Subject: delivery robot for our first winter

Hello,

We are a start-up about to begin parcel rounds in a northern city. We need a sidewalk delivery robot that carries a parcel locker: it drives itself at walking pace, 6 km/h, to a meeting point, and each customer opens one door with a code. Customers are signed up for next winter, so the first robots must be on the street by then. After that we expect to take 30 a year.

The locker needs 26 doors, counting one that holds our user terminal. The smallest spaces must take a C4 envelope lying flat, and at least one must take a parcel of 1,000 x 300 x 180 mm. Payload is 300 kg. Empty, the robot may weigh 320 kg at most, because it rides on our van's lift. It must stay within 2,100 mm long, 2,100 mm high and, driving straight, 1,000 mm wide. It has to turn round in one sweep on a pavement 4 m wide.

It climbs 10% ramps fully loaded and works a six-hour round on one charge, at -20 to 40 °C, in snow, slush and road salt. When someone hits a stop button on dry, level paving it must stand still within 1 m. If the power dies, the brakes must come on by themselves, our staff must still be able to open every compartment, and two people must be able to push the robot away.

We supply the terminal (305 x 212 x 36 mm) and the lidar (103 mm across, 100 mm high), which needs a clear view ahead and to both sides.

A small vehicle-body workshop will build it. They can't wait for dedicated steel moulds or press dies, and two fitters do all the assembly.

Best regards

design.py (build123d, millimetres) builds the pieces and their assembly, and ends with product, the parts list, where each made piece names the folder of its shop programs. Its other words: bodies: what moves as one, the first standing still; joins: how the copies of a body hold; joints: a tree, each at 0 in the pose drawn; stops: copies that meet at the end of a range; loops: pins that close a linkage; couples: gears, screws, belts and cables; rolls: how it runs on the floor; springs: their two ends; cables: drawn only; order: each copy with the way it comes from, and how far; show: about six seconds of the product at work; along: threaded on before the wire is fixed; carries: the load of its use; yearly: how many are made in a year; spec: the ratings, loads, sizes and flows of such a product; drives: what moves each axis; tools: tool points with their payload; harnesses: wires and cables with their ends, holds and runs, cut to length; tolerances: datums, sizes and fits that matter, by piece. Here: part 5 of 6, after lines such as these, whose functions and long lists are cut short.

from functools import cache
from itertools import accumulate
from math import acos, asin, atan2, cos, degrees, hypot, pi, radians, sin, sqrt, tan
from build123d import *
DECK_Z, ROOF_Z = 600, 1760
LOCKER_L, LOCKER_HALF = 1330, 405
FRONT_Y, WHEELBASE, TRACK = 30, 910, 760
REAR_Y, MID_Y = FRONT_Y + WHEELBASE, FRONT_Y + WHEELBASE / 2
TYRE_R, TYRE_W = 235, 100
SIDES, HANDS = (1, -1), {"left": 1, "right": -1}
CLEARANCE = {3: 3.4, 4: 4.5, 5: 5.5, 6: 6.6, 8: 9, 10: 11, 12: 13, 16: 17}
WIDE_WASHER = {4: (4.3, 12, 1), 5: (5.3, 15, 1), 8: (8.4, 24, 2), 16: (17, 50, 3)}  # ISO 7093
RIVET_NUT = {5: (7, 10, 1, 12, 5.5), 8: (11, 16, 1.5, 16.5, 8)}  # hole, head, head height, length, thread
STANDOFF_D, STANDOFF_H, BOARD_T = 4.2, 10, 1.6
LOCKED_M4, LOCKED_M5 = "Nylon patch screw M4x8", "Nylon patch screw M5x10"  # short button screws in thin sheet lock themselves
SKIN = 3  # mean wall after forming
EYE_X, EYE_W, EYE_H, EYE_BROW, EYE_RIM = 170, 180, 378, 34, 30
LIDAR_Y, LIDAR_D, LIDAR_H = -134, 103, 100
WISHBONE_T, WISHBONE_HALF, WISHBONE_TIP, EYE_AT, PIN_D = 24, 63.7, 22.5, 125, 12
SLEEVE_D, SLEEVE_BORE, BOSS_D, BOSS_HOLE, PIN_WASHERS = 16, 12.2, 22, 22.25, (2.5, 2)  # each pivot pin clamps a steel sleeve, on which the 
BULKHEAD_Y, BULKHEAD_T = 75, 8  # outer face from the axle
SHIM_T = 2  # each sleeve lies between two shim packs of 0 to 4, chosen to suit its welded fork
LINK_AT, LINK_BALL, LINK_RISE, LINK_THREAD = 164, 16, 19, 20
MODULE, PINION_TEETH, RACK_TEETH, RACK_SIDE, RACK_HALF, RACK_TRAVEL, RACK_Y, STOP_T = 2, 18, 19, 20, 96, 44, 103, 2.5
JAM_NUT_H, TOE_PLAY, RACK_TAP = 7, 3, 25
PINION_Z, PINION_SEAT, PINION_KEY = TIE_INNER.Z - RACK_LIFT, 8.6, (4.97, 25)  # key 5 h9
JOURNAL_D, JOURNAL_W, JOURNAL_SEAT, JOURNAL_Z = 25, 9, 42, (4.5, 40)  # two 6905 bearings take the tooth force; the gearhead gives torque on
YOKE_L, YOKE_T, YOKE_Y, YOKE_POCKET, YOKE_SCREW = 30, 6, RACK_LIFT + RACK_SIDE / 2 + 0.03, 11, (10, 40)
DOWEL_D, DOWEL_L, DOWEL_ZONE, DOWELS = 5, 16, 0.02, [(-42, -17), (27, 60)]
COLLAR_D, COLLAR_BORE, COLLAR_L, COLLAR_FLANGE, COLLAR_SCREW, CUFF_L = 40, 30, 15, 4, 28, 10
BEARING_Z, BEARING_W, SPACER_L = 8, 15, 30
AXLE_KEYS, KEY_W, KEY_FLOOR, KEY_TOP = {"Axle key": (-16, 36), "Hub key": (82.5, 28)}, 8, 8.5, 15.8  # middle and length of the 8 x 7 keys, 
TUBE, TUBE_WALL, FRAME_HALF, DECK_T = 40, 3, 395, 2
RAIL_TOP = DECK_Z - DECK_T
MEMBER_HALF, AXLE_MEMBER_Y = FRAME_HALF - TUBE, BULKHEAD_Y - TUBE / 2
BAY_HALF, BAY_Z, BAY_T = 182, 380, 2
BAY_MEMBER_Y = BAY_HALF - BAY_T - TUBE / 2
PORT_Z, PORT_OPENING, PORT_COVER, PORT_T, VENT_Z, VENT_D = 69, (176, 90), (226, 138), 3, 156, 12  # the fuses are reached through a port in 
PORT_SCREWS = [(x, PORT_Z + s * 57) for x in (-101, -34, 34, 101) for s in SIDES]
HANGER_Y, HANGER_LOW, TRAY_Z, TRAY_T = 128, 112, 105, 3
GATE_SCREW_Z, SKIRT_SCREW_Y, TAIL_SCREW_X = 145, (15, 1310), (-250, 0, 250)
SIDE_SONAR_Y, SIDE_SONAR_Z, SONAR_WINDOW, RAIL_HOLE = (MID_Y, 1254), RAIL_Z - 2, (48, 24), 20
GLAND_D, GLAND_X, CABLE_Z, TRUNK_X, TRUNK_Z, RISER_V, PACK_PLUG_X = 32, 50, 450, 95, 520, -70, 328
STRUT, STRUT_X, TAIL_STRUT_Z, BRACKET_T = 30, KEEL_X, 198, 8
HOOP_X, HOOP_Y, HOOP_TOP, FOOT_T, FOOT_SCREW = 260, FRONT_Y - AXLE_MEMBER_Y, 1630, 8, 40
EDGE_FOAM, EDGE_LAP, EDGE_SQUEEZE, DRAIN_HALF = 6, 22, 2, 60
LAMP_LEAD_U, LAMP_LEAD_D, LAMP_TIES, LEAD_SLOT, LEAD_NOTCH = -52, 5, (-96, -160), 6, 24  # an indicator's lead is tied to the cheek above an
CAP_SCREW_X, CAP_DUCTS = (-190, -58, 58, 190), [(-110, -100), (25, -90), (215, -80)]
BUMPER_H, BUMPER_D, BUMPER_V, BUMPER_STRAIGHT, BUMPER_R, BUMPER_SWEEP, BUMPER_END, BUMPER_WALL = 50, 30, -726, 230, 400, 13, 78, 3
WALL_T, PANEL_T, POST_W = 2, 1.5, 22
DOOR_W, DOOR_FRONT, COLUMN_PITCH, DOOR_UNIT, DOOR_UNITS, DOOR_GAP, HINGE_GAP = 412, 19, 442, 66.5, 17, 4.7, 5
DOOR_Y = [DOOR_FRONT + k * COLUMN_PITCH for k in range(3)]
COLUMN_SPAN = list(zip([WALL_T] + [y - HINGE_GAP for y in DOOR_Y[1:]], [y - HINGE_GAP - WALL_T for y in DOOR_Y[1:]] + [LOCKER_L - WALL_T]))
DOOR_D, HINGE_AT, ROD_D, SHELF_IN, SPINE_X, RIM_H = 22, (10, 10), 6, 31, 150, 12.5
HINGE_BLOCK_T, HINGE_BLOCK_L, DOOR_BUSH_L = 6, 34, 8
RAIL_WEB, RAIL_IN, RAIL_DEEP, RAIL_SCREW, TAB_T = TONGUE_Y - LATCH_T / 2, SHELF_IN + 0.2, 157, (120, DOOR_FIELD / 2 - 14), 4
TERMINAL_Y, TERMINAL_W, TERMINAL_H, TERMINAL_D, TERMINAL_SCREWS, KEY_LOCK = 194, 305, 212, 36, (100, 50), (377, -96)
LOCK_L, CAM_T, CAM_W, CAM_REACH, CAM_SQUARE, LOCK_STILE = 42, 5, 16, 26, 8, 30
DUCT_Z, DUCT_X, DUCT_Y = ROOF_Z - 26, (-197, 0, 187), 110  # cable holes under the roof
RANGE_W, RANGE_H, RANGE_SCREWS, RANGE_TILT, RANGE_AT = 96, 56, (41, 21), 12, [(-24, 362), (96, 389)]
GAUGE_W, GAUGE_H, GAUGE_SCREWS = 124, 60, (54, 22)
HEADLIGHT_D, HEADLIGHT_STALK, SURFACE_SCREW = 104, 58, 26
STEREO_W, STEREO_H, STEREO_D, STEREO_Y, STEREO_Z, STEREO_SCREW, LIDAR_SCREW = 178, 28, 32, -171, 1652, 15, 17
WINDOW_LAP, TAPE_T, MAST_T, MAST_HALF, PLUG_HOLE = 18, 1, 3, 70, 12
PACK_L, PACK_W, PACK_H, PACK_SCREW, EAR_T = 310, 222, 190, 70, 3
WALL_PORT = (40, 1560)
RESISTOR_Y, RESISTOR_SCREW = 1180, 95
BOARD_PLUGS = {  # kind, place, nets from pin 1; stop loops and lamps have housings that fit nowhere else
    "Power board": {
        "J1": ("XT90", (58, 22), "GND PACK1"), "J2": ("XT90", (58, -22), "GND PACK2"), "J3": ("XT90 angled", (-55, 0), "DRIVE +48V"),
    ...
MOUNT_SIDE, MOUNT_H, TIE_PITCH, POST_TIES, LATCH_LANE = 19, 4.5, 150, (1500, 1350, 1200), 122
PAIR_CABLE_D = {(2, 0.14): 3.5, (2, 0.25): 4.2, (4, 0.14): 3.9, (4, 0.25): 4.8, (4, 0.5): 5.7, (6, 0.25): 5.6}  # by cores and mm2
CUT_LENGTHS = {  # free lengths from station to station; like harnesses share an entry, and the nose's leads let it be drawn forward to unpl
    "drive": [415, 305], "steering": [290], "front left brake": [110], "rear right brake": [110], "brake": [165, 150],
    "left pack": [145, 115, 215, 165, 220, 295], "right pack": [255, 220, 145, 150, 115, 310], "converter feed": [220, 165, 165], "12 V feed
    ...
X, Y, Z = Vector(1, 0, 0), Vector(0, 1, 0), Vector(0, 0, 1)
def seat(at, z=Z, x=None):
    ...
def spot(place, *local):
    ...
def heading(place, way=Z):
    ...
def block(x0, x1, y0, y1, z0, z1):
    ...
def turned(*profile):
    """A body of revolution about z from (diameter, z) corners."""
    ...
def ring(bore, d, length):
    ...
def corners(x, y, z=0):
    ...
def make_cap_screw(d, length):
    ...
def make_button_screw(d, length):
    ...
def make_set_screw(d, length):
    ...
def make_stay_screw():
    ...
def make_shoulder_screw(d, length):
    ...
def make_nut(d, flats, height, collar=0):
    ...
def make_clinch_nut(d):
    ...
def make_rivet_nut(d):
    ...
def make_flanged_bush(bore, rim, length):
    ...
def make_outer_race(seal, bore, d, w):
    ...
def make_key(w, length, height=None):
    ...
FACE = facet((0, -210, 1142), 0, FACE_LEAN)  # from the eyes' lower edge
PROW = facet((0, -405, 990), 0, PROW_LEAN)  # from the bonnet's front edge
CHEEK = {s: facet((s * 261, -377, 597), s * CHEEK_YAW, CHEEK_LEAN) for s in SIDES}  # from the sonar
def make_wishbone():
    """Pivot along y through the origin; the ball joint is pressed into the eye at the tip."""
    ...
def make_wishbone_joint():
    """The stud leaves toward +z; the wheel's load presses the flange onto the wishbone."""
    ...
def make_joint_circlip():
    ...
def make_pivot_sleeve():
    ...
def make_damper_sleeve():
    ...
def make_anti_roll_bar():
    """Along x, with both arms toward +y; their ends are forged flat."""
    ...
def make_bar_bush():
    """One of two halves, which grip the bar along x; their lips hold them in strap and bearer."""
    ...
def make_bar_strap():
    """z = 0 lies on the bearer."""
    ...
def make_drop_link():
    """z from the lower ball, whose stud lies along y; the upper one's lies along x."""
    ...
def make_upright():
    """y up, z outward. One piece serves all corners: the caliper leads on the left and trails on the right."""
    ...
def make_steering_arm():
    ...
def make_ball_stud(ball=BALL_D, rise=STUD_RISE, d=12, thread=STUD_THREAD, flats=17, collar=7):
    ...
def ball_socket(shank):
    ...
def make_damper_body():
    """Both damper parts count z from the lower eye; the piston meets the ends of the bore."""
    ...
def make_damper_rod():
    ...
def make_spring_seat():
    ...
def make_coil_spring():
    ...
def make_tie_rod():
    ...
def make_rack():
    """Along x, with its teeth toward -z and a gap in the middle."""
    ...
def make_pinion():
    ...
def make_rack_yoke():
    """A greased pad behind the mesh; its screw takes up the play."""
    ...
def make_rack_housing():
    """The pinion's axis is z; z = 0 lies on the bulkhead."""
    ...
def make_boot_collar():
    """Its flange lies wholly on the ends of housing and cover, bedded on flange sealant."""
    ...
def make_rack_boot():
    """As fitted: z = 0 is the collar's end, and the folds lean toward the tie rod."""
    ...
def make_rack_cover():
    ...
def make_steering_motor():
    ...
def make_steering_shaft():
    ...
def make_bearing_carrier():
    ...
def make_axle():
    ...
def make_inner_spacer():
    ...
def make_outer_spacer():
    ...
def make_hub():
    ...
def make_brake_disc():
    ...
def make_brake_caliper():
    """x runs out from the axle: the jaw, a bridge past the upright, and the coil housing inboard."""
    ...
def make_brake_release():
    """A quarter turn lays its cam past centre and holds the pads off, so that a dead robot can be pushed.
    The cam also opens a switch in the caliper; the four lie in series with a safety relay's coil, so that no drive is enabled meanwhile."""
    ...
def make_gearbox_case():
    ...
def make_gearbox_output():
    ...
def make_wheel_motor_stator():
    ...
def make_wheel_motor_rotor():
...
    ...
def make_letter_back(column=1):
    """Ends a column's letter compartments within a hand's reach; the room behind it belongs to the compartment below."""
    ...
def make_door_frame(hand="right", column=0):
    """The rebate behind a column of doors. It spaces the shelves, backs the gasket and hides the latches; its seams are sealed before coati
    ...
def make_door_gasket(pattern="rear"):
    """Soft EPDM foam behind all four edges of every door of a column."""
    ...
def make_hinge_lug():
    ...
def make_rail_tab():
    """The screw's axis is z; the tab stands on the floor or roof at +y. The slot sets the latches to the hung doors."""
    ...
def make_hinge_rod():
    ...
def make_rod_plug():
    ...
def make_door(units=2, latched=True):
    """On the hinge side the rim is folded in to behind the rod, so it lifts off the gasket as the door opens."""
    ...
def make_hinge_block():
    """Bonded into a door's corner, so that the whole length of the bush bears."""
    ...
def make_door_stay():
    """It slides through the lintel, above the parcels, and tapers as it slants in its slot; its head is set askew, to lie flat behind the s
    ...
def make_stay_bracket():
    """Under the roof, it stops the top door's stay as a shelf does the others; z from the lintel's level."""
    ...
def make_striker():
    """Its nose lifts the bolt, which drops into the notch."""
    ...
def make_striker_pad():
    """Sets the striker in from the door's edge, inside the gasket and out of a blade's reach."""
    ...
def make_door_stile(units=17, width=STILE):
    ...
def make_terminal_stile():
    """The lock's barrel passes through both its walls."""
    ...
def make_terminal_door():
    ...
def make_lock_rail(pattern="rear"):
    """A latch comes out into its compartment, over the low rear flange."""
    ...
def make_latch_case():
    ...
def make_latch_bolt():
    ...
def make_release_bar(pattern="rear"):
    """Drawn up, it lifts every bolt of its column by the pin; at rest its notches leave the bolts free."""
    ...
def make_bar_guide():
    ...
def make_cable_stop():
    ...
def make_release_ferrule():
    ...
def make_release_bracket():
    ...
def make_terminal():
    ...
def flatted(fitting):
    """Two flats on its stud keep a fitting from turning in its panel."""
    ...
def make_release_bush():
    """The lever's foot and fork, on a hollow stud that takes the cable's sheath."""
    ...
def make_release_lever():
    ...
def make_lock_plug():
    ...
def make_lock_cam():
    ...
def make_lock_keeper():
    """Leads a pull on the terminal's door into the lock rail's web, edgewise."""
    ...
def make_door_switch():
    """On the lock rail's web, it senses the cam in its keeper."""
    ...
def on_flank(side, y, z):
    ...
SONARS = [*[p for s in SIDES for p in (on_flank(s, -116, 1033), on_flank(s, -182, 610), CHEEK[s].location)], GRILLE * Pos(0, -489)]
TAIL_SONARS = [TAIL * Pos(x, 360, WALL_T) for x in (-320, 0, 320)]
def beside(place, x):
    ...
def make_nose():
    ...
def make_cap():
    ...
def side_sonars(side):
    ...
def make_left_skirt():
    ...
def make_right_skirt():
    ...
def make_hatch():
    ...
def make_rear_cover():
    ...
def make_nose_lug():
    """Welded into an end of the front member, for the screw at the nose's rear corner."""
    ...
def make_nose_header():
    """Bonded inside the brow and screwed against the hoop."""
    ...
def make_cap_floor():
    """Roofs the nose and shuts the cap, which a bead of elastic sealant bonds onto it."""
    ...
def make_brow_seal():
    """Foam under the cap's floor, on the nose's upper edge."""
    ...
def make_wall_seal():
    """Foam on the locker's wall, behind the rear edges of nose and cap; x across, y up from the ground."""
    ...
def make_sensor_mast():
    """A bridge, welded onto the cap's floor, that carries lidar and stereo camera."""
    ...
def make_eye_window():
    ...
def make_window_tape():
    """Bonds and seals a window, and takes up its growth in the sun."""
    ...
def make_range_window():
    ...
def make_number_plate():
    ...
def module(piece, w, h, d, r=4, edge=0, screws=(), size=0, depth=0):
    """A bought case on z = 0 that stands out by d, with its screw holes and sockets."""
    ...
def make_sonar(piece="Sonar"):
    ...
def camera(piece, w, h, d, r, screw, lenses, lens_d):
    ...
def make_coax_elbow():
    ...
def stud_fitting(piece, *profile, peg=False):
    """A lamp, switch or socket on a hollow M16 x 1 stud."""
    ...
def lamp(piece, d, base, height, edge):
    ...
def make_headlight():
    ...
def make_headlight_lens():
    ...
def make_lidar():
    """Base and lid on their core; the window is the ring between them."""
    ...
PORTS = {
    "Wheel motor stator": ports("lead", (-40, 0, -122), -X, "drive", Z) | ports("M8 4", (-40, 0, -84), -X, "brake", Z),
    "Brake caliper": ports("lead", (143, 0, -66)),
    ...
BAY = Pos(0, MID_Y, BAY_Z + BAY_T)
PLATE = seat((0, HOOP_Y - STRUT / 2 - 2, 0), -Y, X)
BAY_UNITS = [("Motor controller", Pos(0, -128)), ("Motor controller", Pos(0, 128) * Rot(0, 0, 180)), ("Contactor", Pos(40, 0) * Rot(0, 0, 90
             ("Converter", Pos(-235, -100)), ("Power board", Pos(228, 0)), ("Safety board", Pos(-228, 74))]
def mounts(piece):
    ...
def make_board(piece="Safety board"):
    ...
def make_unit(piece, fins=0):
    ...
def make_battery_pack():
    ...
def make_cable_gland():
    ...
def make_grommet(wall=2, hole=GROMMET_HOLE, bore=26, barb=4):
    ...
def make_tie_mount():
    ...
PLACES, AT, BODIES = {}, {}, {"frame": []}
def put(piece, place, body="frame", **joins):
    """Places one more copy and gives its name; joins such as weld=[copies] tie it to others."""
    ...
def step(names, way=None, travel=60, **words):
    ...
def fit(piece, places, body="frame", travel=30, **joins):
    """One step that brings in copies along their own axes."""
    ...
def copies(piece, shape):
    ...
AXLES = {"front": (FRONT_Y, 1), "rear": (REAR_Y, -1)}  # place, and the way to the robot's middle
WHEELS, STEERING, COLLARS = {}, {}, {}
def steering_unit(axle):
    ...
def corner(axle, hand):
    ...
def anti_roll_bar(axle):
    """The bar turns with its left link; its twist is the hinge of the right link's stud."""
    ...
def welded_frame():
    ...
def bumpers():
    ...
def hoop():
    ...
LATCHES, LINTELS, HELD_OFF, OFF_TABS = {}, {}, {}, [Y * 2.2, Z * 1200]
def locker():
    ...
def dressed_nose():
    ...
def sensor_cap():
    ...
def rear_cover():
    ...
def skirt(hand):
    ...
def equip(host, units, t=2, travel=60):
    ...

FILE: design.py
def power_bay():
    resistor = Pos(0, RESISTOR_Y, TAIL_STRUT_Z + STRUT / 2 + RIVET_NUT[5][2]) * Rot(0, 0, 90)
    steps = equip("Bay-1", BAY_UNITS, travel=240) + [fit("Brake resistor", [resistor]), fit("Button screw M5x20", [resistor * Pos(p) * Pos(0, 0, EAR_T) for p in mounts("Brake resistor")])]
    for s in SIDES:
        gate = seat((s * (FRAME_HALF + RIVET_NUT[5][2]), MID_Y, GATE_SCREW_Z), X * s, Y * s)
        steps += [step(put("Battery pack", seat((0, MID_Y, TRAY_Z + TRAY_T), Z, X * s)), X * s, 330), fit("Battery gate", [gate]),
                  fit("Button screw M5x20", beside(gate * Pos(0, 0, 3), HANGER_Y)), fit(LOCKED_M5, beside(gate * Pos(0, 0, 3), PACK_SCREW))]
    steps += [step(put("Deck", Pos(0, 0, RAIL_TOP)), PROW.y_dir, 40), step([put(LOCKED_M5, p) for p in LIP_SCREWS], path=[PROW.z_dir * -70, Z * -300])]
    for piece, plane in (("Apron seal", APRON), ("Deck seal", Plane.XY.offset(DECK_Z))):
        steps.append(fit(piece, [plane * Pos(0, 0, EDGE_FOAM / 2) * Rot(0, 90 - 90 * s, 0) for s in SIDES], glue="Deck-1"))
    return steps


SEALS = {}


def shut_bay():
    """Once the plugs are through, slit grommets are closed round the leads on sealant."""
    wall = lambda x, way: seat((x, MID_Y + way * BAY_HALF, TRUNK_Z), Y * way)
    seals = {"nose trunk": ("Lead seal", wall(-TRUNK_X, -1), "Bay-1"), "rear loom": ("Loom seal", wall(-TRUNK_X, 1), "Bay-1"), "charge lead": ("Lead seal", wall(TRUNK_X, 1), "Bay-1")}
    for hand, s in HANDS.items():
        seals[f"{hand} pack"] = "Lead seal", BAY * Pos(s * PACK_PLUG_X, 0), "Bay-1"
        seals |= {(hand, y): ("Sonar seal", seat((s * MEMBER_HALF, y, SIDE_SONAR_Z), X * -s), f"{hand.title()} rail-1") for y in SIDE_SONAR_Y}
    seals["nose riser"] = "Lead seal", RISER, "Deck-1"
    SEALS.update({name: put(piece, at, snap=host) for name, (piece, at, host) in seals.items()})
    steps = [step(seal, heading(AT[seal]), 12) for seal in SEALS.values()]
    for end in ("Bay end-1", "Bay end-2"):
        cover = AT[end] * Pos(0, 0, RIVET_NUT[5][2])
        past_lugs = [heading(cover) * 8, Z * -48, heading(cover) * 60]
        steps += [step(put("Port gasket", AT[end], glue=end), path=past_lugs), step(put("Port cover", cover), path=past_lugs), fit("Button screw M5x20", [cover * Pos(*p, PORT_T) for p in PORT_SCREWS])]
    return steps


ORDER = welded_frame()
ORDER += [s for axle in AXLES for s in steering_unit(axle)] + [s for axle in AXLES for hand in HANDS for s in corner(axle, hand)] + [s for axle in AXLES for s in anti_roll_bar(axle)]
ORDER += power_bay() + hoop() + bumpers() + rear_cover() + shut_bay() + sensor_cap() + dressed_nose() + skirt("left") + skirt("right")
ORDER += [s for wheel in WHEELS.values() for s in wheel["steps"]] + locker()


# Wiring
HARNESSES = []
COLOURS = ("white", "blue", "yellow", "green", "grey", "brown", "violet", "pink", "orange", "white-blue", "white-green", "white-brown", "white-grey", "white-yellow")


def end(copy, port="plug", **words):
    kind, at, out, row = PORTS[copy.rsplit("-", 1)[0]][port]
    return {"on": copy, "by": kind, "at": spot(AT[copy], *at), "out": heading(AT[copy], out), "row": heading(AT[copy], row), **words}


def header(board, k, **words):
    return {"board": f"{board} board-1", "ref": f"J{k}", "keyed": "numbered sleeve and lead length", **words}


def nets(board, k):
    return BOARD_PLUGS[f"{board} board"][f"J{k}"][2].split()


def colour(net, pin):
    return "black" if net == "GND" else "red" if any(word in net for word in ("12", "48", "PACK", "VIN", "RUN", "CHARGE", "DRIVE")) else COLOURS[pin - 1]


def current(net, amps):
    return 0.05 if net.startswith(("CAN", "RS_", "HALL", "ENC", "5V", "0V")) else amps


def wires(a, b, names, size, amps, first=1):
    return [[net, f"{a}.{first + k}", f"{b}.{k + 1}", f"{size} {colour(net, first + k)}", current(net, amps)] for k, net in enumerate(names)]


def cable(a, b, kind, d, names=(), amps=0.5, first=1, size=lambda net: ""):
    cores = [[net, str(first + k), str(k + 1), colour(net, k + 1) + size(net), current(net, amps)] for k, net in enumerate(names)]
    return [{"kind": kind, "d": d, "from": a, "to": b, **({"cores": cores} if cores else {"amps": amps})}]


def paired(a, b, names, mm2, amps, first=1):
    """Jacketed cable of twisted pairs, for buses, stop loops and lamps."""
    return cable(a, b, f"{len(names)}x{mm2} twisted pair cable", PAIR_CABLE_D[len(names), mm2], names, amps, first)


def mount(host, at, normal, along, d=6, **words):
    """A tie on a mount that is stuck to the host; d is the bundle."""
    along = (Vector(along) - normal * normal.dot(Vector(along))).normalized()
    return {"host": host, "place": seat(at, normal, along), "path": [normal * 25], "at": Vector(at) + normal * (MOUNT_H + d / 2 + 0.2), "along": along, **words}


def in_nose(place, along=Z, d=5):
    return mount("Nose-1", spot(place, 0, 0, -SKIN), -heading(place), along, d)


def post(side, z, face, d):
    """A tie round a hoop post, with the bundle on that face."""
    return {"tie": f"Hoop post-{1 + (side < 0)}", "at": Vector(side * HOOP_X, HOOP_Y, z) + face * (STRUT + d + 0.6) / 2, "along": Z}


def plate(x, z, along=Z, d=5):
    return mount("Equipment plate-1", spot(PLATE, x, z), -Y, along, d)


def sealed(name):
    """The hold in a slit grommet."""
    seal = SEALS[name]
    return {"by": seal, "at": spot(AT[seal], 0, 0, -1), "along": heading(AT[seal]), "after": seal}


def sonar(place):
    return min((copy for copy in AT if "sonar-" in copy.lower()), key=lambda copy: (AT[copy].position - place.position).length)


def fork(at, along):
    return {"at": at, "along": along}


def insert_after(steps, copy, new):
    for k, entry in enumerate(steps):
        if copy in entry.get("put", ()):
            steps[k + 1 : k + 1] = new
        insert_after(entry.get("steps", []), copy, new)


def harness(name, after, stations, runs, conductors, cover=None, lengths=()):
    """Stations are the ends and holds. Its tie mounts go on after the copy named, or after their own "stuck", and then it is laid."""
    for station in stations.values():
        if "host" in station:
            place, stuck = station.pop("place"), station.pop("stuck", None)
            station["tie"] = put("Tie mount", place, next(body for body, members in BODIES.items() if station["host"] in members), glue=station.pop("host"))
            insert_after(ORDER, stuck or after, [step(station["tie"], path=station.pop("path"))])
            after = after if stuck else station["tie"]
    lengths = iter(lengths or next((cut for kind, cut in CUT_LENGTHS.items() if name.endswith(kind)), ()))
    runs = [[word for stop in run[:-1] for word in ([stop, next(lengths, 0)] if isinstance(stop, str) else [stop])] + run[-1:] for run in runs]
    HARNESSES.append({"name": name, "after": after, "ends": {k: s for k, s in stations.items() if "along" not in s}, "holds": {k: s for k, s in stations.items() if "along" in s},
                      "runs": [{"via": run, "cover": cover} for run in runs] if cover else runs,
                      "wires": [c for c in conductors if isinstance(c, list)], "cables": [c for c in conductors if isinstance(c, dict)]})


def lead(name, after, way, conductors, cover=None, lengths=()):
    """An unbranched harness from end a, by holds and points, to end b."""
    names = ["a", *(f"hold {k}" for k in range(1, len(way) - 1)), "b"]
    harness(name, after, {n: stop for n, stop in zip(names, way) if isinstance(stop, dict)}, [[n if isinstance(stop, dict) else stop for n, stop in zip(names, way)]], conductors, cover, lengths)


def wire_drives():
    phases, sensors, heavy = ["U", "V", "W"], ["5V", "0V", "HALL_U", "HALL_V", "HALL_W", "ENC_A", "ENC_B"], lambda mm2: lambda net: f" {mm2} mm2" * (len(net) == 1)
    brake = ["BRAKE12", "BRAKE", "SET_IN", "SET_OUT"]
    for k, (axle, (y, e)) in enumerate(AXLES.items()):
        controller = f"Motor controller-{k + 1}"
        for j, (hand, s) in enumerate(HANDS.items()):
            wheel, point = WHEELS[f"{axle} {hand}"], lambda x, dy, z: (s * x, y + e * dy, z)
            gland = {"by": f"Cable gland-{2 * k + j + 1}", "at": point(GLAND_X, -BULKHEAD_Y - 8, CABLE_Z), "along": Y}
            hybrid = cable("a", "b", "14x0.25 screened robot cable", 9.4, phases + sensors + brake, 0.75, size=heavy(1.5))
            for core in hybrid[0]["cores"][:3]:
                core[-1] = 10
            # The plug passes the bare holes, and gland and grommet close round the cable after it
            lead(f"{axle} {hand} drive", "Battery pack-2", [end(wheel["motor"], "drive"), point(140, -175, 330), gland, end(controller, "plus" if s == e else "minus", fitted_in_place=True, keyed="coded hybrid insert", amps=28, mm2=4)], hybrid)
            way = [point(212, -125, 200)] if s == e else [mount(wheel["motor"], point(205, 0, TYRE_R - 40), -Z, Y, 4, stuck=wheel["motor"]), point(214, -95, 212)]
            lead(f"{axle} {hand} brake", f"@{axle} {hand} corner", [end(wheel["caliper"]), *way, end(wheel["motor"], "brake")], cable("a", "b", "4x0.14 cable", 4, brake, 0.75))
        lead(f"{axle} steering", "Battery pack-2", [end(STEERING[axle]), (0, y + e * BULKHEAD_Y, CABLE_Z), end(controller, "steering")],
             cable("a", "b", "7x0.25 screened cable", 7.5, phases + sensors[:2] + sensors[-2:], 5, size=heavy(0.75)))


def wire_bay():
    at, after = lambda x, y, z: spot(BAY, x, y, z), "Battery pack-2"
    floor = lambda x, y, d: mount("Bay-1", at(x, y, 0), Z, X, d)
    power = lambda k, size, amps: wires("a", "b", nets("Power", k), f"{size} silicone", amps)
    plug = lambda k: end(f"Battery pack-{k}", amps=50, mm2=6)
    pack = lambda k: power(k, "6 mm2", 25) + [{**data, "cores": [[net, a, str(int(b) + 2), *rest] for net, a, b, *rest in data["cores"]]} for data in paired("data", "b", nets("Safety", 13 + k), 0.14, 0.05)]
    member = lambda x, d, s=1: mount("Bay member-1", at(x, BAY_MEMBER_Y - TUBE / 2, 196), -Y, X * s, d)
    harness("left pack", after, {"a": header("Power", 1), "data": header("Safety", 14), "t1": member(-130, 4), "t2": member(30, 4), "t3": member(240, 4), "seal": sealed("left pack"), "b": plug(1)},
            [["a", at(307, 11, 78), "seal", "b"], ["data", "t1", "t2", "t3", at(322, 50, 120), "seal"]], pack(1))
    harness("right pack", after, {"a": header("Power", 2), "data": header("Safety", 15), "t1": floor(100, -52, 11), "t2": floor(-110, -52, 11), "t3": floor(-245, -25, 11), "seal": sealed("right pack"), "b": plug(2)},
            [["a", at(240, -32, 90), "t1", "t2", "t3", at(-312, -4, 50), "seal", "b"], ["data", at(-290, 30, 105), "seal"]], pack(2))
    lead("converter feed", after, [header("Power", 6), at(215, -105, 60), floor(75, -68, 6), floor(-85, -68, 6), at(-170, -88, 76), end("Converter-1", "in")], power(6, "AWG16", 4.5))
    harness("contactor loop", after, {"board": header("Power", 3, out=-X), "y": fork(at(98, 4, 52), (-1, 0, 1)), "in": end("Contactor-1", "in"), "out": end("Contactor-2", "out")},
            [["board", "y"], ["y", at(72, 0, 90), "in"], ["y", at(40, 28, 112), at(-35, 10, 105), "out"]], [["+48V", "board.2", "in.1", "6 mm2 silicone red", 44], ["DRIVE", "board.1", "out.1", "6 mm2 silicone orange", 44]])
    lead("contactor link", after, [end("Contactor-1", "out"), at(0, 0, 92), end("Contactor-2", "in")], wires("a", "b", ["LINK48"], "6 mm2 silicone", 44))
    for k, (axle, (_, e)) in enumerate(AXLES.items()):
        controller = f"Motor controller-{k + 1}"
        lead(f"{axle} drive supply", after, [header("Power", 4 + k), at(90, -e * 70, 150), end(controller, "power", keyed="label")], power(4 + k, "AWG12", 22), "twisted")
        lead(f"{axle} drive bus", after, [header("Safety", 5 + k), at(-130, -e * 85, 112), at(-30, -e * 122, 125), end(controller, "bus")], paired("a", "b", nets("Safety", 5 + k), 0.25, 1.5))
    lead("12 V feed", after, [end("Converter-1", "out"), at(-283, -40, 95), header("Safety", 1)], wires("a", "b", nets("Safety", 1), "AWG12 silicone", 16))
    lead("board link", after, [header("Power", 8), at(225, 70, 60), floor(110, 58, 5), floor(-105, 58, 5), at(-150, 72, 50), header("Safety", 9)], wires("a", "b", nets("Power", 8), "AWG22", 0.05), "spiral")
    coils = nets("Safety", 4)
    harness("contactor coils", after, {"board": header("Safety", 4), "t": floor(-120, -20, 4), "a": end("Contactor-1", "coil"), "b": end("Contactor-2", "coil")},
            [["board", at(-168, 10, 50), "t"], ["t", at(-75, -42, 50), at(10, -35, 80), "a"], ["t", at(-70, -20, 78), "b"]], wires("board", "a", coils[:2], "AWG22", 0.25) + wires("board", "b", coils[2:], "AWG22", 0.25, 3))
    sensing = lambda a, b, k: paired(a, b, nets("Safety", k), 0.14, 0.1)
    for k, (hand, s) in enumerate(HANDS.items()):
        ties = [member(x, 4, s) for x in ((-170, 60, 270) if s > 0 else (-290,))]
        lead(f"{hand} side sonar", after, [header("Safety", 11 - k), *ties, at(s * 310, 40, 190), end(sonar(side_sonars(s)[0]))], sensing("a", "b", 11 - k))

    through = lambda s, *ys: [(s * TRUNK_X, y, TRUNK_Z) for y in ys]
    deck = lambda x, y, along, d: mount("Deck-1", (x, y, RAIL_TOP), -Z, along, d)
    harness("nose trunk", "@hoop", {"a": header("Safety", 2), "b": header("Safety", 3), "y": fork(at(-185, -25, 138), (1, -1, 0)), "seal": sealed("nose trunk"), "t": plate(-140, 678, X, 10),
                                    "c": header("Nose", 1), "d": header("Nose", 2), "riser": sealed("nose riser"), "floor": mount("Deck-1", spot(APRON, -200, -45), APRON.z_dir, (-1, 0.4, 0), 10)},
            [["a", "y"], ["b", "y"], ["y", "seal", *through(-1, FRONT_Y + BULKHEAD_Y, FRONT_Y - BULKHEAD_Y), "riser", spot(RISER, -35, 5, 45), "floor", (-225, -65, 650), "t"], ["t", "c"], ["t", spot(PLATE, -72, 700, 58), "d"]],
            wires("a", "c", nets("Safety", 2), "AWG16 silicone", 11.7) + paired("b", "d", nets("Safety", 3), 0.25, 0.3), "braid")
    lamps, tail = nets("Safety", 8), lambda x, z, along: mount("Rear cover-1", (x, TAIL.origin.Y, z), -Y, along, 4, stuck="Rear cover-1")
    left, middle, right = (sonar(place) for place in TAIL_SONARS)
    in_rail = lambda s: [spot(side_sonars(s)[1], 0, 0, -95) - Z * 30, end(sonar(side_sonars(s)[1]))]
    harness("rear loom", "@rear cover", {"a": header("Safety", 7), "b": header("Safety", 8), "c": end("Converter-1", "enable", keyed="red housing"), "d": header("Safety", 12), "e": header("Safety", 13),
                                         "y": fork(at(-150, 120, 132), (1, 0.3, 0.2)), "seal": sealed("rear loom"), "t": deck(-TRUNK_X, 1130, Y, 12),
                                         "stop": end("Stop button-1"), "key": end("Key switch-1"), "right": end("Tail lamp-1"), "left": end("Tail lamp-2"), "tr": deck(-230, 1200, -X, 4.5), "tl": deck(200, 1200, X, 6.5),
                                         "s1": end(left, "in"), "s2": end(middle, "in"), "u": tail(240, 430, -Z)},
            [["a", "y"], ["b", "y"], ["c", at(-240, 60, 120), "y"], ["d", "y"], ["e", "y"], ["y", "seal", *through(-1, REAR_Y - BULKHEAD_Y, REAR_Y + BULKHEAD_Y), "t"], ["t", "stop"], ["t", "key"], ["t", "tr", "right"], ["t", "tl", "left"],
             ["tl", "u", "s1"], ["t", "s2"]],
            paired("a", "stop", nets("Safety", 7), 0.14, 0.3) + paired("c", "key", ["ENABLE", "GND"], 0.14, 0.05) + paired("b", "right", lamps[:2], 0.14, 0.2) + paired("b", "left", lamps[2:], 0.14, 0.2, 3)
            + sensing("d", "s1", 12) + sensing("e", "s2", 13), "braid")
    lead("left sonar link", "@rear cover", [end(left, "out"), tail(368, 450, Z), *in_rail(1)], sensing("a", "b", 12))
    lead("tail sonar link", "@rear cover", [end(middle, "out"), tail(-170, 360, -X), end(right, "in")], sensing("a", "b", 13))
    lead("right sonar link", "@rear cover", [end(right, "out"), tail(-368, 450, Z), *in_rail(-1)], sensing("a", "b", 13))
    pilot = [[net, f"pilot.{k + 1}", f"b.{k + 3}", f"AWG22 {colour(net, k + 1)}", 0.05] for k, net in enumerate(nets("Power", 9))]
    harness("charge lead", "@rear cover", {"a": header("Power", 7), "pilot": header("Power", 9), "dump": end("Motor controller-2", "dump"), "y": fork(at(TRUNK_X + 8, 135, 138), (-0.3, 1, 0)), "seal": sealed("charge lead"),
                                           "t": deck(TRUNK_X, 1130, Y, 9), "b": end("Charge socket-1"), "resistor": end("Brake resistor-1")},
            [["a", "y"], ["pilot", "y"], ["dump", at(40, 120, 140), at(85, 100, 140), "y"], ["y", "seal", *through(1, REAR_Y - BULKHEAD_Y, REAR_Y + BULKHEAD_Y), "t"], ["t", "b"], ["t", (60, 1165, 540), (10, 1060, 330), "resistor"]],
            power(7, "AWG16", 12) + pilot + wires("dump", "resistor", ["DUMP", "DUMP48"], "AWG16 silicone", 12), "braid")

def wire_nose():
    at, bench = lambda x, z, out: spot(PLATE, x, z, out), "Stop button-2"
    late = lambda k: header("Nose", k, after="@nose")
    lead("computer supply", "@hoop", [header("Nose", 12), at(-90, 850, 50), end("Computer-1", "power")], wires("a", "b", nets("Nose", 12), "AWG20", 3.3), "twisted")
    lead("router supply", "@hoop", [header("Nose", 13), at(110, 850, 50), end("Router-1", "power")], wires("a", "b", nets("Nose", 13), "AWG22", 1.5), "twisted")
    lead("speaker lead", "@hoop", [end("Computer-1", "audio"), end("Speaker-1")], wires("a", "b", ["SPEAKER_P", "SPEAKER_N"], "AWG22", 1.1), "twisted")
    lead("network lead", "@hoop", [end("Computer-1", "lan"), plate(25, 850, X, 6), end("Router-1", "lan")], cable("a", "b", "Cat6", 5.5))
    lead("face camera", "@nose", [end("Face camera-1"), end("Computer-1", "face")], cable("a", "b", "USB cable", 4))
    lead("depth camera", bench, [end("Depth camera-1"), (25, -345, 942), at(35, 965, 90), end("Computer-1", "depth", after="@nose")], cable("a", "b", "USB cable", 4))
    lead("front stop", bench, [late(3), in_nose(PROW * Pos(-75, -85), (1, 0, 1)), (-20, -350, 925), end("Stop button-2")], paired("a", "b", nets("Nose", 3), 0.14, 0.3))
    lead("stereo camera", "@cap", [end("Stereo camera-1"), (-85, -148, 1662), (*CAP_DUCTS[0], HOOP_TOP), *[post(-1, z, X, 4) for z in POST_TIES], end("Computer-1", "stereo")], cable("a", "b", "USB cable", 4))
    lead("lidar", "@cap", [end("Lidar-1"), (*CAP_DUCTS[1], HOOP_TOP), *[post(1, z, -X, 5.5) for z in POST_TIES], end("Router-1", "lidar")], cable("a", "b", "Cat6", 5.5))
    lead("GNSS feed", "@cap", [end("Coax elbow-1", "in"), (*CAP_DUCTS[2], HOOP_TOP), *[post(1, z + 20, -Y, 2.8) for z in POST_TIES], end("Router-1", "gnss")], cable("a", "b", "coax", 2.8, amps=0.05))
    lead("GNSS aerial", "GNSS aerial-1", [end("GNSS aerial-1"), (360, -25, ROOF_Z + 22), end("Coax elbow-1", "out")], cable("a", "b", "coax", 2.8, amps=0.05))
    for k, (hand, s) in enumerate(HANDS.items()):
        high, low, cheek = (sonar(place) for place in SONARS[3 * k : 3 * k + 3])
        inner, outer = (f"Range sensor-{2 * k + j}" for j in (1, 2))
        upper = [late(4 + k), in_nose(on_flank(s, -100, 925), Z, 4 if s > 0 else 8), end(high), in_nose(on_flank(s, -180, 1000), -Y, 4), end(outer), end(inner)]
        lower = [late(6 + k), in_nose(on_flank(s, -150, 715), -Z), end(low), end(cheek), in_nose(PROW * Pos(s * 160, -350), X * -s), end(sonar(SONARS[-1]) if s > 0 else "Call button-1")]
        for level, way in (("upper", upper), ("lower", lower)):
            stations = {f"n{j}": stop for j, stop in enumerate(way)}
            runs, plugs = [list(stations)], [n for n, stop in stations.items() if "host" not in stop]
            pairs = list(zip(plugs, plugs[1:]))
            if (hand, level) == ("right", "upper"):
                stations["gauge"] = end("Battery gauge-1")
                runs.append(["n1", (-335, -70, 1080), "gauge"])
                pairs.append((plugs[0], "gauge"))
            harness(f"{hand} {level} sensors", bench, stations, runs, [c for a, b in pairs for c in paired(a, b, nets("Nose", 4), 0.14, 0.2)])
        lamps = nets("Nose", 8 + k)
        above, below = (in_nose(CHEEK[s] * Pos(s * LAMP_LEAD_U, v), -Z, LAMP_LEAD_D) for v in LAMP_TIES)
        harness(f"{hand} lamps", bench, {"board": late(8 + k), "t1": in_nose(CHEEK[s] * Pos(s * 70, 140), -Y, 8.5), "t2": above, "t3": below, "beam": end(f"Headlight-{k + 1}"), "turn": end(f"Indicator-{k + 1}")},
                [["board", "t1", "beam"], ["t1", "t2", "t3", "turn"]], paired("board", "beam", lamps[:2], 0.25, 0.85) + paired("board", "turn", lamps[2:], 0.25, 0.1, 3))
        lead(f"{hand} eye", bench, [late(10 + k), in_nose(FACE * Pos(s * EYE_X, -62)), end(f"Eye display-{k + 1}")], paired("a", "b", nets("Nose", 10), 0.25, 1))


def wire_locker():
    roof = lambda x, y, along=Y, d=5, **words: mount("Locker roof-1", (x, y, ROOF_Z - WALL_T), -Z, along, d, path=[Z * -45, Y * (DOOR_W / 2 - (y - DOOR_FRONT) % COLUMN_PITCH)], **words)
    wall = lambda x, z, along: mount("Front wall-1", (x, WALL_T, z), Y, along, path=[Y * 90])
    ducts, after = [y - HINGE_GAP for y in DOOR_Y[1:]], "Aerial-1"
    port = lambda dx: (WALL_PORT[0] + dx, 0, WALL_PORT[1])
    late = lambda y, x=12, d=3: roof(x, y, -Y, d, stuck=after, after="@locker")  # trunk, coax and camera lead wait on the hoop, and are drawn in through the front wall
    lead("locker trunk", "@hoop", [header("Lock", 1, after="@locker"), (-30, 70, 1565), port(-5), (30, -14, 1450), plate(62, 1065, -Z), plate(62, 925, -Z), header("Nose", 14)], paired("a", "b", nets("Lock", 1), 0.5, 2.4))
    lead("LTE aerial", "@hoop", [end("Aerial-1", after="@locker"), late(950), (6, ducts[1], DUCT_Z), late(650), (6, ducts[0], DUCT_Z), late(250), port(6), (150, -40, 1300), end("Router-1", "lte")],
         cable("a", "b", "coax", 2.8, amps=0.05))
    lead("rear camera", "@hoop", [end("Face camera-2", after="@locker"), late(1170, 40, 4), late(980, 40, 4), (0, ducts[1], DUCT_Z - 7), late(680, 40, 4), (0, ducts[0], DUCT_Z - 7), late(280, 40, 4),
                                  Vector(port(0)) + Z * 7, (-10, -50, 1480), post(-1, 1275, -Y, 4), end("Computer-1", "rear")], cable("a", "b", "USB cable", 4))
    lead("beacon", after, [header("Lock", 9), roof(-12, 220), (-6, ducts[0], DUCT_Z), roof(-12, 680), (-6, ducts[1], DUCT_Z), roof(-35, 1080), end("Beacon-1")], paired("a", "b", nets("Lock", 9), 0.25, 0.5))
    door = mount("Terminal door-1", spot(AT["Terminal door-1"], PANEL_T, 110, 40), X, Y, stuck="Terminal-1", after="@right door A5")
    lead("terminal", after, [header("Lock", 8), wall(-270, 1540, -X), (-350, 60, 1580), door, end("Terminal-1")], wires("a", "b", nets("Lock", 8), "AWG22 flex", 0.85), "spiral")
    leaf = HELD_OFF["Terminal door-1"]
    leaf[door["tie"]] = leaf["Terminal door-1"]
    down = [mount("Front partition-1", (RAIL_DEEP + 25 - LOCKER_HALF, COLUMN_SPAN[0][1], z), -Y, -Z, 4, path=[Y * -90]) for z in (ROOF_Z - 80, ROOF_Z - 170)]
    lead("door switch", after, [header("Lock", 10), roof(-165, 200, d=4), roof(-165, 380, d=4), *down, end("Door switch-1", after="@right rail A")], cable("a", "b", "3x0.14 cable", 3.7, nets("Lock", 10), 0.05))
    feed, link = [paired("a", "b", nets("Lock", 2), mm2, 1) for mm2 in (0.25, 0.14)]
    for k, ((hand, column), (rail, cases)) in enumerate(LATCHES.items()):
        s, name = HANDS[hand], f"{hand} rail {'ABC'[column]}"
        lane, channel = DUCT_X[1 + s] + s * (2 - column) * 22 - s * 11, DOOR_Y[column] + RAIL_WEB + 11
        way = [header("Lock", 2 + k)] + [roof(70, DUCT_Y - 22 * (1 - column), X), (SPINE_X, DUCT_Y - 7 * (1 - column), DUCT_Z)] * (s > 0)
        for c in range(column + 1):
            way += [(DUCT_X[1 + s] + s * (9 - 6 * column), ducts[c - 1], DUCT_Z)] * (c > 0) + [roof(lane, DOOR_Y[c] + 270)]
        x, heights = s * (LOCKER_HALF - LATCH_LANE), [AT[case].position.Z for case in cases]
        drop = [mount(("Front partition-1", "Partition-1", "Rear wall-1")[column], (x, COLUMN_SPAN[column][1], z), -Y, -Z, path=[Y * -90]) for z in range(ROOF_Z - 80, int(heights[0]) + 50, -TIE_PITCH)]
        lead(name, after, [*way, roof(s * (LOCKER_HALF - RAIL_DEEP - 12), channel, X * s), *drop, end(cases[0], "in", after=f"@{name}")], feed)
        for j, (top, bottom) in enumerate(zip(heights, heights[1:])):
            count = int((top - bottom) // TIE_PITCH)
            pitch = (top - bottom) / (count + 1)
            ties = [mount(rail, (x, DOOR_Y[column] + RAIL_WEB, top - pitch * (i + 1)), Y, -Z, 4) for i in range(count)]
            lead(f"{name} link {j + 1}", cases[-(s > 0)], [end(cases[j], "out"), *ties, end(cases[j + 1], "in")], link, lengths=[round(pitch) + 8] * (count + 1))


wire_drives()
wire_bay()
wire_nose()
wire_locker()


if __name__ == "__main__":
    assembly = Compound(children=[
        *copies("Cap screw M5x16", make_cap_screw(5, 16)),  # Cap screw M5x16
        *copies("Cap screw M5x20", make_cap_screw(5, 20)),  # Cap screw M5x20
        *copies("Cap screw M5x40", make_cap_screw(5, 40)),  # Cap screw M5x40
        *copies("Cap screw M5x50", make_cap_screw(5, 50)),  # Cap screw M5x50
        *copies("Cap screw M6x60", make_cap_screw(6, 60)),  # Cap screw M6x60
        *copies("Cap screw M8x20", make_cap_screw(8, 20)),  # Cap screw M8x20
        *copies("Cap screw M8x25", make_cap_screw(8, 25)),  # Cap screw M8x25
        *copies("Cap screw M8x35", make_cap_screw(8, 35)),  # Cap screw M8x35
        *copies("Cap screw M8x45", make_cap_screw(8, 45)),  # Cap screw M8x45
        *copies("Button screw M3x8", make_button_screw(3, 8)),  # Button screw M3x8
        *copies("Button screw M3x12", make_button_screw(3, 12)),  # Button screw M3x12
        *copies("Nylon patch screw M4x8", make_button_screw(4, 8)),  # Nylon patch screw M4x8
        *copies("Button screw M4x12", make_button_screw(4, 12)),  # Button screw M4x12
        *copies("Nylon patch screw M5x10", make_button_screw(5, 10)),  # Nylon patch screw M5x10
        *copies("Button screw M5x20", make_button_screw(5, 20)),  # Button screw M5x20
        *copies("Wide washer M4", ring(*WIDE_WASHER[4])),  # Wide washer M4
        *copies("Wide washer M5", ring(*WIDE_WASHER[5])),  # Wide washer M5
        *copies("Wide washer M8", ring(*WIDE_WASHER[8])),  # Wide washer M8
        *copies("Wide washer M16", ring(*WIDE_WASHER[16])),  # Wide washer M16
        *copies("Washer M10", ring(10.5, 20, PIN_WASHERS[1])),  # Washer M10
        *copies("Washer M12", ring(13, 24, PIN_WASHERS[0])),  # Washer M12
        *copies("Lock nut M3", make_nut(3, 5.5, 2.4, 1.6)),  # Lock nut M3
        *copies("Lock nut M8", make_nut(8, 13, 6.8, 2.4)),  # Lock nut M8
        *copies("Lock nut M10", make_nut(10, 16, 8.4, 3)),  # Lock nut M10
        *copies("Lock nut M12", make_nut(12, 18, 10.8, 3.6)),  # Lock nut M12
        *copies("Clinch nut M5", make_clinch_nut(5)),  # Clinch nut M5
        *copies("Standoff", ring(3, STANDOFF_D, STANDOFF_H)),  # Standoff
        *copies("Rivet nut M5", make_rivet_nut(5)),  # Rivet nut M5
        *copies("Rivet nut M8", make_rivet_nut(8)),  # Rivet nut M8
        *copies("Wishbone", make_wishbone()),  # Wishbone
        *copies("Wishbone joint", make_wishbone_joint()),  # Wishbone joint
        *copies("Wishbone joint stud", make_ball_stud()),  # Wishbone joint stud
        *copies("Joint circlip", make_joint_circlip()),  # Joint circlip
        *copies("Upright", make_upright()),  # Upright
        *copies("Steering arm", make_steering_arm()),  # Steering arm
        *copies("Ball joint socket", ball_socket(X)),  # Ball joint socket
        *copies("Ball joint stud", make_ball_stud()),  # Ball joint stud
        *copies("Axial joint socket", ball_socket(-Z)),  # Axial joint socket
        *copies("Axial joint stud", make_ball_stud()),  # Axial joint stud
        *copies("Pivot bush", make_flanged_bush(SLEEVE_D, 24, 17)),  # Pivot bush
        *copies("Pivot sleeve", make_pivot_sleeve()),  # Pivot sleeve
        *copies("Damper sleeve", make_damper_sleeve()),  # Damper sleeve
        *copies("Pivot shim", ring(SLEEVE_BORE, 24, SHIM_T)),  # Pivot shim
        *copies("Pivot pin", make_shoulder_screw(PIN_D, 2 * BULKHEAD_Y)),  # Pivot pin
        *copies("Eye screw", make_shoulder_screw(10, 2 * WISHBONE_TIP)),  # Eye screw
        *copies("Damper body", make_damper_body()),  # Damper body
        *copies("Damper rod", make_damper_rod()),  # Damper rod
        *copies("Spring seat", make_spring_seat()),  # Spring seat
        *copies("Seat lock nut", make_nut(36, 46, 5)),  # Seat lock nut
        *copies("Coil spring", make_coil_spring()),  # Coil spring
        *copies("Anti-roll bar", make_anti_roll_bar()),  # Anti-roll bar
        *copies("Bar bush", make_bar_bush()),  # Bar bush
        *copies("Bar strap", make_bar_strap()),  # Bar strap
        *copies("Drop link", make_drop_link()),  # Drop link
        *copies("Drop link stud", make_ball_stud(LINK_BALL, LINK_RISE, 10, LINK_THREAD, 15, 5)),  # Drop link stud
        *copies("Tie rod", make_tie_rod()),  # Tie rod
        *copies("Jam nut", make_nut(14, 21, JAM_NUT_H)),  # Jam nut
        *copies("Stop washer", ring(13, 24, STOP_T)),  # Stop washer
        *copies("Rack", make_rack()),  # Rack
        *copies("Pinion", make_pinion()),  # Pinion
        *copies("Pinion key", make_key(*PINION_KEY)),  # Pinion key
        *copies("Pinion bearing inner", ring(JOURNAL_D, 30.2, JOURNAL_W)),  # Pinion bearing inner
        *copies("Pinion bearing outer", make_outer_race(30.3, 37, JOURNAL_SEAT, JOURNAL_W)),  # Pinion bearing outer
        *copies("Rack yoke", make_rack_yoke()),  # Rack yoke
        *copies("Yoke screw", make_set_screw(*YOKE_SCREW)),  # Yoke screw
        *copies("Yoke nut", make_nut(10, 16, 5)),  # Yoke nut
        *copies("Cover dowel", ring(0, DOWEL_D, DOWEL_L)),  # Cover dowel
        *copies("Rack housing", make_rack_housing()),  # Rack housing
        *copies("Boot collar", make_boot_collar()),  # Boot collar
        *copies("Rack boot", make_rack_boot()),  # Rack boot
        *copies("Boot clip", ring(COLLAR_D + 5, COLLAR_D + 6.2, 7)),  # Boot clip
        *copies("Rack cover", make_rack_cover()),  # Rack cover
        *copies("Steering motor", make_steering_motor()),  # Steering motor
        *copies("Steering shaft", make_steering_shaft()),  # Steering shaft
        *copies("Bearing carrier", make_bearing_carrier()),  # Bearing carrier
        *copies("Axle", make_axle()),  # Axle
        *copies("Axle key", make_key(KEY_W, AXLE_KEYS["Axle key"][1], 7)),  # Axle key
        *copies("Hub key", make_key(KEY_W, AXLE_KEYS["Hub key"][1], 7)),  # Hub key
        *copies("Wheel bearing inner", ring(25, 33.6, BEARING_W)),  # Wheel bearing inner
        *copies("Wheel bearing outer", make_outer_race(33.7, 44, 52, BEARING_W)),  # Wheel bearing outer
        *copies("Inner spacer", make_inner_spacer()),  # Inner spacer
        *copies("Outer spacer", make_outer_spacer()),  # Outer spacer
        *copies("Circlip", make_internal_circlip_ring()),  # Circlip
        *copies("Shaft seal", make_shaft_seal_seal()),  # Shaft seal
        *copies("Hub", make_hub()),  # Hub
        *copies("Washer M20", ring(21, 37, 3)),  # Washer M20
        *copies("Centre lock nut", make_nut(20, 30, 10)),  # Centre lock nut
        *copies("Brake disc", make_brake_disc()),  # Brake disc
        *copies("Brake caliper", make_brake_caliper()),  # Brake caliper
        *copies("Brake release", make_brake_release()),  # Brake release
        *copies("Gearbox case", make_gearbox_case()),  # Gearbox case
        *copies("Gearbox output", make_gearbox_output()),  # Gearbox output
        *copies("Wheel motor stator", make_wheel_motor_stator()),  # Wheel motor stator
        *copies("Wheel motor rotor", make_wheel_motor_rotor()),  # Wheel motor rotor
        *copies("Wheel centre", make_wheel_centre()),  # Wheel centre
        *copies("Rim", make_rim()),  # Rim
        *copies("Tyre", make_tyre()),  # Tyre
        *copies("Tyre valve", make_tyre_valve()),  # Tyre valve
        *copies("Left rail", make_side_rail(1)),  # Left rail
        *copies("Right rail", make_side_rail(-1)),  # Right rail
        *copies("Front member", make_front_member()),  # Front member
        *copies("Axle member", make_axle_member()),  # Axle member
        *copies("Member boss", make_member_boss()),  # Member boss
        *copies("Bar bearer", make_bar_bearer()),  # Bar bearer
        *copies("Bay member", make_bay_member()),  # Bay member
        *copies("Tail member", make_tail_member()),  # Tail member
        *copies("Keel", make_keel()),  # Keel
        *copies("Hanger", make_hanger()),  # Hanger
        *copies("Hatch lug", make_hatch_lug()),  # Hatch lug
        *copies("Nose lug", make_nose_lug()),  # Nose lug
        *copies("Inner bulkhead", make_inner_bulkhead()),  # Inner bulkhead
        *copies("Outer bulkhead", make_outer_bulkhead()),  # Outer bulkhead
        *copies("Battery tray", make_battery_tray()),  # Battery tray
        *copies("Battery gate", make_battery_gate()),  # Battery gate
        *copies("Bay", make_bay()),  # Bay
        *copies("Bay end", make_bay_end()),  # Bay end
        *copies("Port cover", make_port_cover()),  # Port cover
        *copies("Port gasket", make_port_gasket()),  # Port gasket
        *copies("Controller gasket", make_controller_gasket()),  # Controller gasket
        *copies("Deck", make_deck()),  # Deck
        *copies("Apron seal", make_apron_seal()),  # Apron seal
        *copies("Deck seal", make_deck_seal()),  # Deck seal
        *copies("Bay lid", make_bay_lid()),  # Bay lid
        *copies("Front bay lid", make_bay_lid("Front bay lid")),  # Front bay lid
        *copies("Bay lid gasket", make_lid_gasket()),  # Bay lid gasket
        *copies("Front bay lid gasket", make_lid_gasket("Front bay lid")),  # Front bay lid gasket
        *copies("Nose strut", make_strut(nose_strut_cuts("Nose strut"))),  # Nose strut
        *copies("Nose brace", make_strut(nose_strut_cuts("Nose brace"))),  # Nose brace
        *copies("Tail strut", make_tail_strut()),  # Tail strut
        *copies("Tail knee", make_strut(tail_knee_cuts())),  # Tail knee
        *copies("Bumper beam", make_bumper_beam()),  # Bumper beam
        *copies("Nose bracket", make_nose_bracket()),  # Nose bracket
        *copies("Tail bracket", make_tail_bracket()),  # Tail bracket
        *copies("Front bumper", make_front_bumper()),  # Front bumper
        *copies("Rear bumper", make_rear_bumper()),  # Rear bumper
        *copies("Front bumper plug", make_tube_plug(BUMPER_D, BUMPER_H, BUMPER_WALL)),  # Front bumper plug
        *copies("Rear bumper plug", make_tube_plug(STRUT, STRUT, BUMPER_WALL)),  # Rear bumper plug
        *copies("Keel plug", make_tube_plug(TUBE, TUBE, TUBE_WALL)),  # Keel plug
        *copies("Hoop foot", make_hoop_foot()),  # Hoop foot
        *copies("Hoop post", make_hoop_post()),  # Hoop post
        *copies("Hoop bar", make_hoop_bar()),  # Hoop bar
        *copies("Hoop pad", make_hoop_pad()),  # Hoop pad
        *copies("Equipment plate", make_equipment_plate()),  # Equipment plate
        *copies("Locker floor", make_locker_floor()),  # Locker floor
        *copies("Locker roof", make_locker_roof()),  # Locker roof
        *copies("Front wall", make_front_wall()),  # Front wall
        *copies("Front partition", make_partition(1)),  # Front partition
        *copies("Partition", make_partition()),  # Partition
        *copies("Rear wall", make_rear_wall()),  # Rear wall
        *copies("Front spine", make_spine(0)),  # Front spine
        *copies("Middle spine", make_spine(1)),  # Middle spine
        *copies("Rear spine", make_spine(2)),  # Rear spine
        *copies("Right front shelf", make_shelf(-1, 0)),  # Right front shelf
        *copies("Right middle shelf", make_shelf(-1, 1)),  # Right middle shelf
        *copies("Right rear shelf", make_shelf(-1, 2)),  # Right rear shelf
        *copies("Left middle shelf", make_shelf(1, 1)),  # Left middle shelf
        *copies("Left rear shelf", make_shelf(1, 2)),  # Left rear shelf
        *copies("Middle letter shelf", make_shelf(-1, 1, True)),  # Middle letter shelf
        *copies("Rear letter shelf", make_shelf(-1, 2, True)),  # Rear letter shelf
        *copies("Middle letter back", make_letter_back(1)),  # Middle letter back
        *copies("Rear letter back", make_letter_back(2)),  # Rear letter back
        *copies("Right front door frame", make_door_frame("right", 0)),  # Right front door frame
        *copies("Right middle door frame", make_door_frame("right", 1)),  # Right middle door frame
        *copies("Right rear door frame", make_door_frame("right", 2)),  # Right rear door frame
        *copies("Left front door frame", make_door_frame("left", 0)),  # Left front door frame
        *copies("Left middle door frame", make_door_frame("left", 1)),  # Left middle door frame
        *copies("Left rear door frame", make_door_frame("left", 2)),  # Left rear door frame
        *copies("Front door gasket", make_door_gasket("front")),  # Front door gasket
        *copies("Rear door gasket", make_door_gasket("rear")),  # Rear door gasket
        *copies("Tall door gasket", make_door_gasket("tall")),  # Tall door gasket
        *copies("Half door gasket", make_door_gasket("half")),  # Half door gasket
        *copies("Hinge lug", make_hinge_lug()),  # Hinge lug
        *copies("Rail tab", make_rail_tab()),  # Rail tab
        *copies("Hinge rod", make_hinge_rod()),  # Hinge rod
        *copies("Rod plug", make_rod_plug()),  # Rod plug
        *copies("Letter door", make_door(1)),  # Letter door
        *copies("Small door", make_door(2)),  # Small door
        *copies("Medium door", make_door(3)),  # Medium door
        *copies("Large door", make_door(4)),  # Large door
        *copies("Bulky door", make_door(7)),  # Bulky door
        *copies("Half door", make_door(8.5)),  # Half door
        *copies("Tall door", make_door(17)),  # Tall door
        *copies("Terminal door", make_terminal_door()),  # Terminal door
        *copies("Bulky stile", make_door_stile(7)),  # Bulky stile
        *copies("Half stile", make_door_stile(8.5)),  # Half stile
        *copies("Tall stile", make_door_stile(17)),  # Tall stile
        *copies("Terminal stile", make_terminal_stile()),  # Terminal stile
        *copies("Hinge block", make_hinge_block()),  # Hinge block
        *copies("Door stay", make_door_stay()),  # Door stay
        *copies("Stay screw", make_stay_screw()),  # Stay screw
        *copies("Stay bracket", make_stay_bracket()),  # Stay bracket
        *copies("Striker", make_striker()),  # Striker
        *copies("Striker pad", make_striker_pad()),  # Striker pad
        *copies("Door bush", make_flanged_bush(ROD_D, 12, DOOR_BUSH_L)),  # Door bush
        *copies("Front lock rail", make_lock_rail("front")),  # Front lock rail
        *copies("Lock rail", make_lock_rail()),  # Lock rail
        *copies("Left lock rail", make_lock_rail("half")),  # Left lock rail
        *copies("Latch case", make_latch_case()),  # Latch case
        *copies("Latch bolt", make_latch_bolt()),  # Latch bolt
        *copies("Front release bar", make_release_bar("front")),  # Front release bar
        *copies("Release bar", make_release_bar()),  # Release bar
        *copies("Left release bar", make_release_bar("half")),  # Left release bar
        *copies("Bar guide", make_bar_guide()),  # Bar guide
        *copies("Cable stop", make_cable_stop()),  # Cable stop
        *copies("Release bracket", make_release_bracket()),  # Release bracket
        *copies("Release ferrule", make_release_ferrule()),  # Release ferrule
        *copies("Release bush", make_release_bush()),  # Release bush
        *copies("Release lever", make_release_lever()),  # Release lever
        *copies("Terminal", make_terminal()),  # Terminal
        *copies("Terminal screen", block(-114, 114, -73, 65, TERMINAL_D - 5, TERMINAL_D - 3)),  # Terminal screen
        *copies("Key lock", flatted(turned((11.5, 2), (19, 2), (20, 0), (16, 0), (16, 0.1 - LOCK_L), (11.5, 0.1 - LOCK_L)))),  # Key lock
        *copies("Key lock plug", make_lock_plug()),  # Key lock plug
        *copies("Key lock cam", make_lock_cam()),  # Key lock cam
        *copies("Lock keeper", make_lock_keeper()),  # Lock keeper
        *copies("Door switch", make_door_switch()),  # Door switch
        *copies("Nose", make_nose()),  # Nose
        *copies("Cap", make_cap()),  # Cap
        *copies("Left skirt", make_left_skirt()),  # Left skirt
        *copies("Right skirt", make_right_skirt()),  # Right skirt
        *copies("Hatch", make_hatch()),  # Hatch
        *copies("Rear cover", make_rear_cover()),  # Rear cover
        *copies("Nose header", make_nose_header()),  # Nose header
        *copies("Sensor mast", make_sensor_mast()),  # Sensor mast
        *copies("Cap floor", make_cap_floor()),  # Cap floor
        *copies("Brow seal", make_brow_seal()),  # Brow seal
        *copies("Wall seal", make_wall_seal()),  # Wall seal
        *copies("Eye window", make_eye_window()),  # Eye window
        *copies("Window tape", make_window_tape()),  # Window tape
        *copies("Range window", make_range_window()),  # Range window
        *copies("Number plate", make_number_plate()),  # Number plate
        *copies("Eye display", module("Eye display", 192, 384, -18)),  # Eye display
        *copies("Sonar", make_sonar()),  # Sonar
        *copies("Side sonar", make_sonar("Side sonar")),  # Side sonar
        *copies("Tail sonar", make_sonar("Tail sonar")),  # Tail sonar
        *copies("Face camera", make_sonar("Face camera")),  # Face camera
        *copies("Range sensor", module("Range sensor", RANGE_W - 4, RANGE_H - 4, -16, screws=corners(*RANGE_SCREWS), size=3, depth=8)),  # Range sensor
        *copies("Battery gauge", module("Battery gauge", GAUGE_W, GAUGE_H, 5, screws=corners(*GAUGE_SCREWS), size=CLEARANCE[3], depth=5)),  # Battery gauge
        *copies("Battery gauge screen", block(-32, 32, -22, 22, 5, 6)),  # Battery gauge screen
        *copies("Depth camera", camera("Depth camera", 72, 36, 14, 4, SURFACE_SCREW, (-20, 0, 20), 12)),  # Depth camera
        *copies("Stereo camera", camera("Stereo camera", STEREO_W, STEREO_H, STEREO_D, 13.9, STEREO_SCREW, (-60, 60), 19)),  # Stereo camera
        *copies("Call button", module("Call button", 82, 94, 10, 5, 2, [(s * SURFACE_SCREW, 0) for s in SIDES], 4, 7)),  # Call button
        *copies("Call button lens", block(-26, 26, -17, 35, 10, 11.5)),  # Call button lens
        *copies("Headlight", make_headlight()),  # Headlight
        *copies("Headlight lens", make_headlight_lens()),  # Headlight lens
        *copies("Indicator", lamp("Indicator", 32, 4, 18, 10)),  # Indicator
        *copies("Tail lamp", lamp("Tail lamp", 70, 5, 20, 10)),  # Tail lamp
        *copies("Beacon", lamp("Beacon", 76, 20, 74, 8)),  # Beacon
        *copies("Aerial", lamp("Aerial", 38, 10, 94, 5)),  # Aerial
        *copies("GNSS aerial", module("GNSS aerial", 44, 50, 15, 8, 5)),  # GNSS aerial
        *copies("Coax elbow", make_coax_elbow()),  # Coax elbow
        *copies("Coax nut", make_nut(10, 13, 2.5)),  # Coax nut
        *copies("Stop button", stud_fitting("Stop button", (30, 0), (30, 6), (20, 8), (14, 8), (14, 13), (0, 13), peg=True)),  # Stop button
        *copies("Stop button head", turned((0, 13), (30, 13), (30, 23), (26, 27), (0, 28))),  # Stop button head
        *copies("Key switch", flatted(stud_fitting("Key switch", (22, 0), (22, 4), (15, 7), (0, 7)))),  # Key switch
        *copies("Charge socket", flatted(stud_fitting("Charge socket", (30, 0), (30, 4), (26, 4), (26, 20), (0, 20)))),  # Charge socket
        *copies("Panel nut", make_nut(16, 20, 4)),  # Panel nut
        *copies("Lidar", make_lidar()),  # Lidar
        *copies("Lidar window", turned((80, 19), (LIDAR_D - 1, 19), (LIDAR_D - 1, 88), (80, 88))),  # Lidar window
        *copies("Power board", make_board("Power board")),  # Power board
        *copies("Safety board", make_board("Safety board")),  # Safety board
        *copies("Nose board", make_board("Nose board")),  # Nose board
        *copies("Lock board", make_board("Lock board")),  # Lock board
        *copies("Battery pack", make_battery_pack()),  # Battery pack
        *copies("Motor controller", make_unit("Motor controller", 9)),  # Motor controller
        *copies("Contactor", make_unit("Contactor")),  # Contactor
        *copies("Converter", make_unit("Converter")),  # Converter
        *copies("Brake resistor", make_unit("Brake resistor", 7)),  # Brake resistor
        *copies("Computer", make_unit("Computer", 9)),  # Computer
        *copies("Router", make_unit("Router")),  # Router
        *copies("Speaker", make_unit("Speaker")),  # Speaker
        *copies("Board rest", turned((0, 0), (16, 0), (16, 1.5), (6, 1.5), (5, STANDOFF_H - 2), (0, STANDOFF_H - 2))),  # Board rest
        *copies("Cable gland", make_cable_gland()),  # Cable gland

        *copies("Gland nut", make_nut(GLAND_D, 41, 7)),  # Gland nut
        *copies("Bulkhead grommet", make_grommet(BULKHEAD_T)),  # Bulkhead grommet
        *copies("Grommet", make_grommet()),  # Grommet
        *copies("Lead seal", make_grommet(bore=10)),  # Lead seal
        *copies("Loom seal", make_grommet(bore=12)),  # Loom seal
        *copies("Sonar seal", make_grommet(TUBE_WALL, RAIL_HOLE, 11, 3)),  # Sonar seal
        *copies("Vent plug", make_grommet(BAY_T, VENT_D, 0)),  # Vent plug
        *copies("Bonnet plug", make_grommet(SKIN, PLUG_HOLE, 0, 2)),  # Bonnet plug
        *copies("Tie mount", make_tie_mount()),  # Tie mount
    ])


SHEET, ALLOY = "aluminium 5052-H32", "aluminium 6061-T6"
BLACK, GREY, BLUE, SHELL = "black paint", "#c6c5c6 paint", "#8fbdd0 paint", "#c4c2c0 plastic"
WHEEL_GEARMOTOR = "brushless planetary gearbox motor 48 V 400 W, 2.3 N m at 1700 rpm, two stages 25:1, Hall sensors and encoder, hollow output 25, IP65"
STEERING_GEARMOTOR = "brushless planetary gear motor 62 mm, 48 V 200 W, 0.64 N m at 3000 rpm, three stages 80:1, 36 N m, absolute encoder, IP65"
PINION_BEARING = "deep groove ball bearing 6905-2RS, 25 x 42 x 9, C 7.0 kN, C0 4.5 kN"
WISHBONE_JOINT = "booted press-in suspension ball joint, knurled body 30 with flange, ball 22, stud M12"
ANGLE_JOINT = "booted angle ball joint, forged 42CrMo4, ball 22, stud M12, shank M14"
AXIAL_JOINT = "booted axial ball joint, ball 22, stud M12, shank M14"
DAMPER = "coil-over shock absorber 237 between eyes, stroke 46, with rubber end stops"
DROP_LINK = "anti-roll bar link with two booted ball joints, studs M10, 126 between balls"
CALIPER = "spring-applied disc brake caliper with hand release and sealed NC release switch, 12 V 9 W release coil, 120 N m on a 190 disc"
LATCH = "electric locker latch 12 V 1 A pulse, sprung bolt with release pin, ejector, door switch, RS-485"
TERMINAL = "outdoor touch terminal 10 inch, 12 V 10 W, CAN"
CAM_LOCK = "stainless disc-detainer cam lock 16 x 42, flats 14, 2 keys"
RELEASE_UNIT = "pull cable with hand lever 6.7:1, stroke 14, bush M16, wire 1.5 with Z-bend"
GAUGE_UNIT = "battery gauge display 12 V, RS-485"
CALL_UNIT = "lit touch button 12 V, RS-485, IP67"
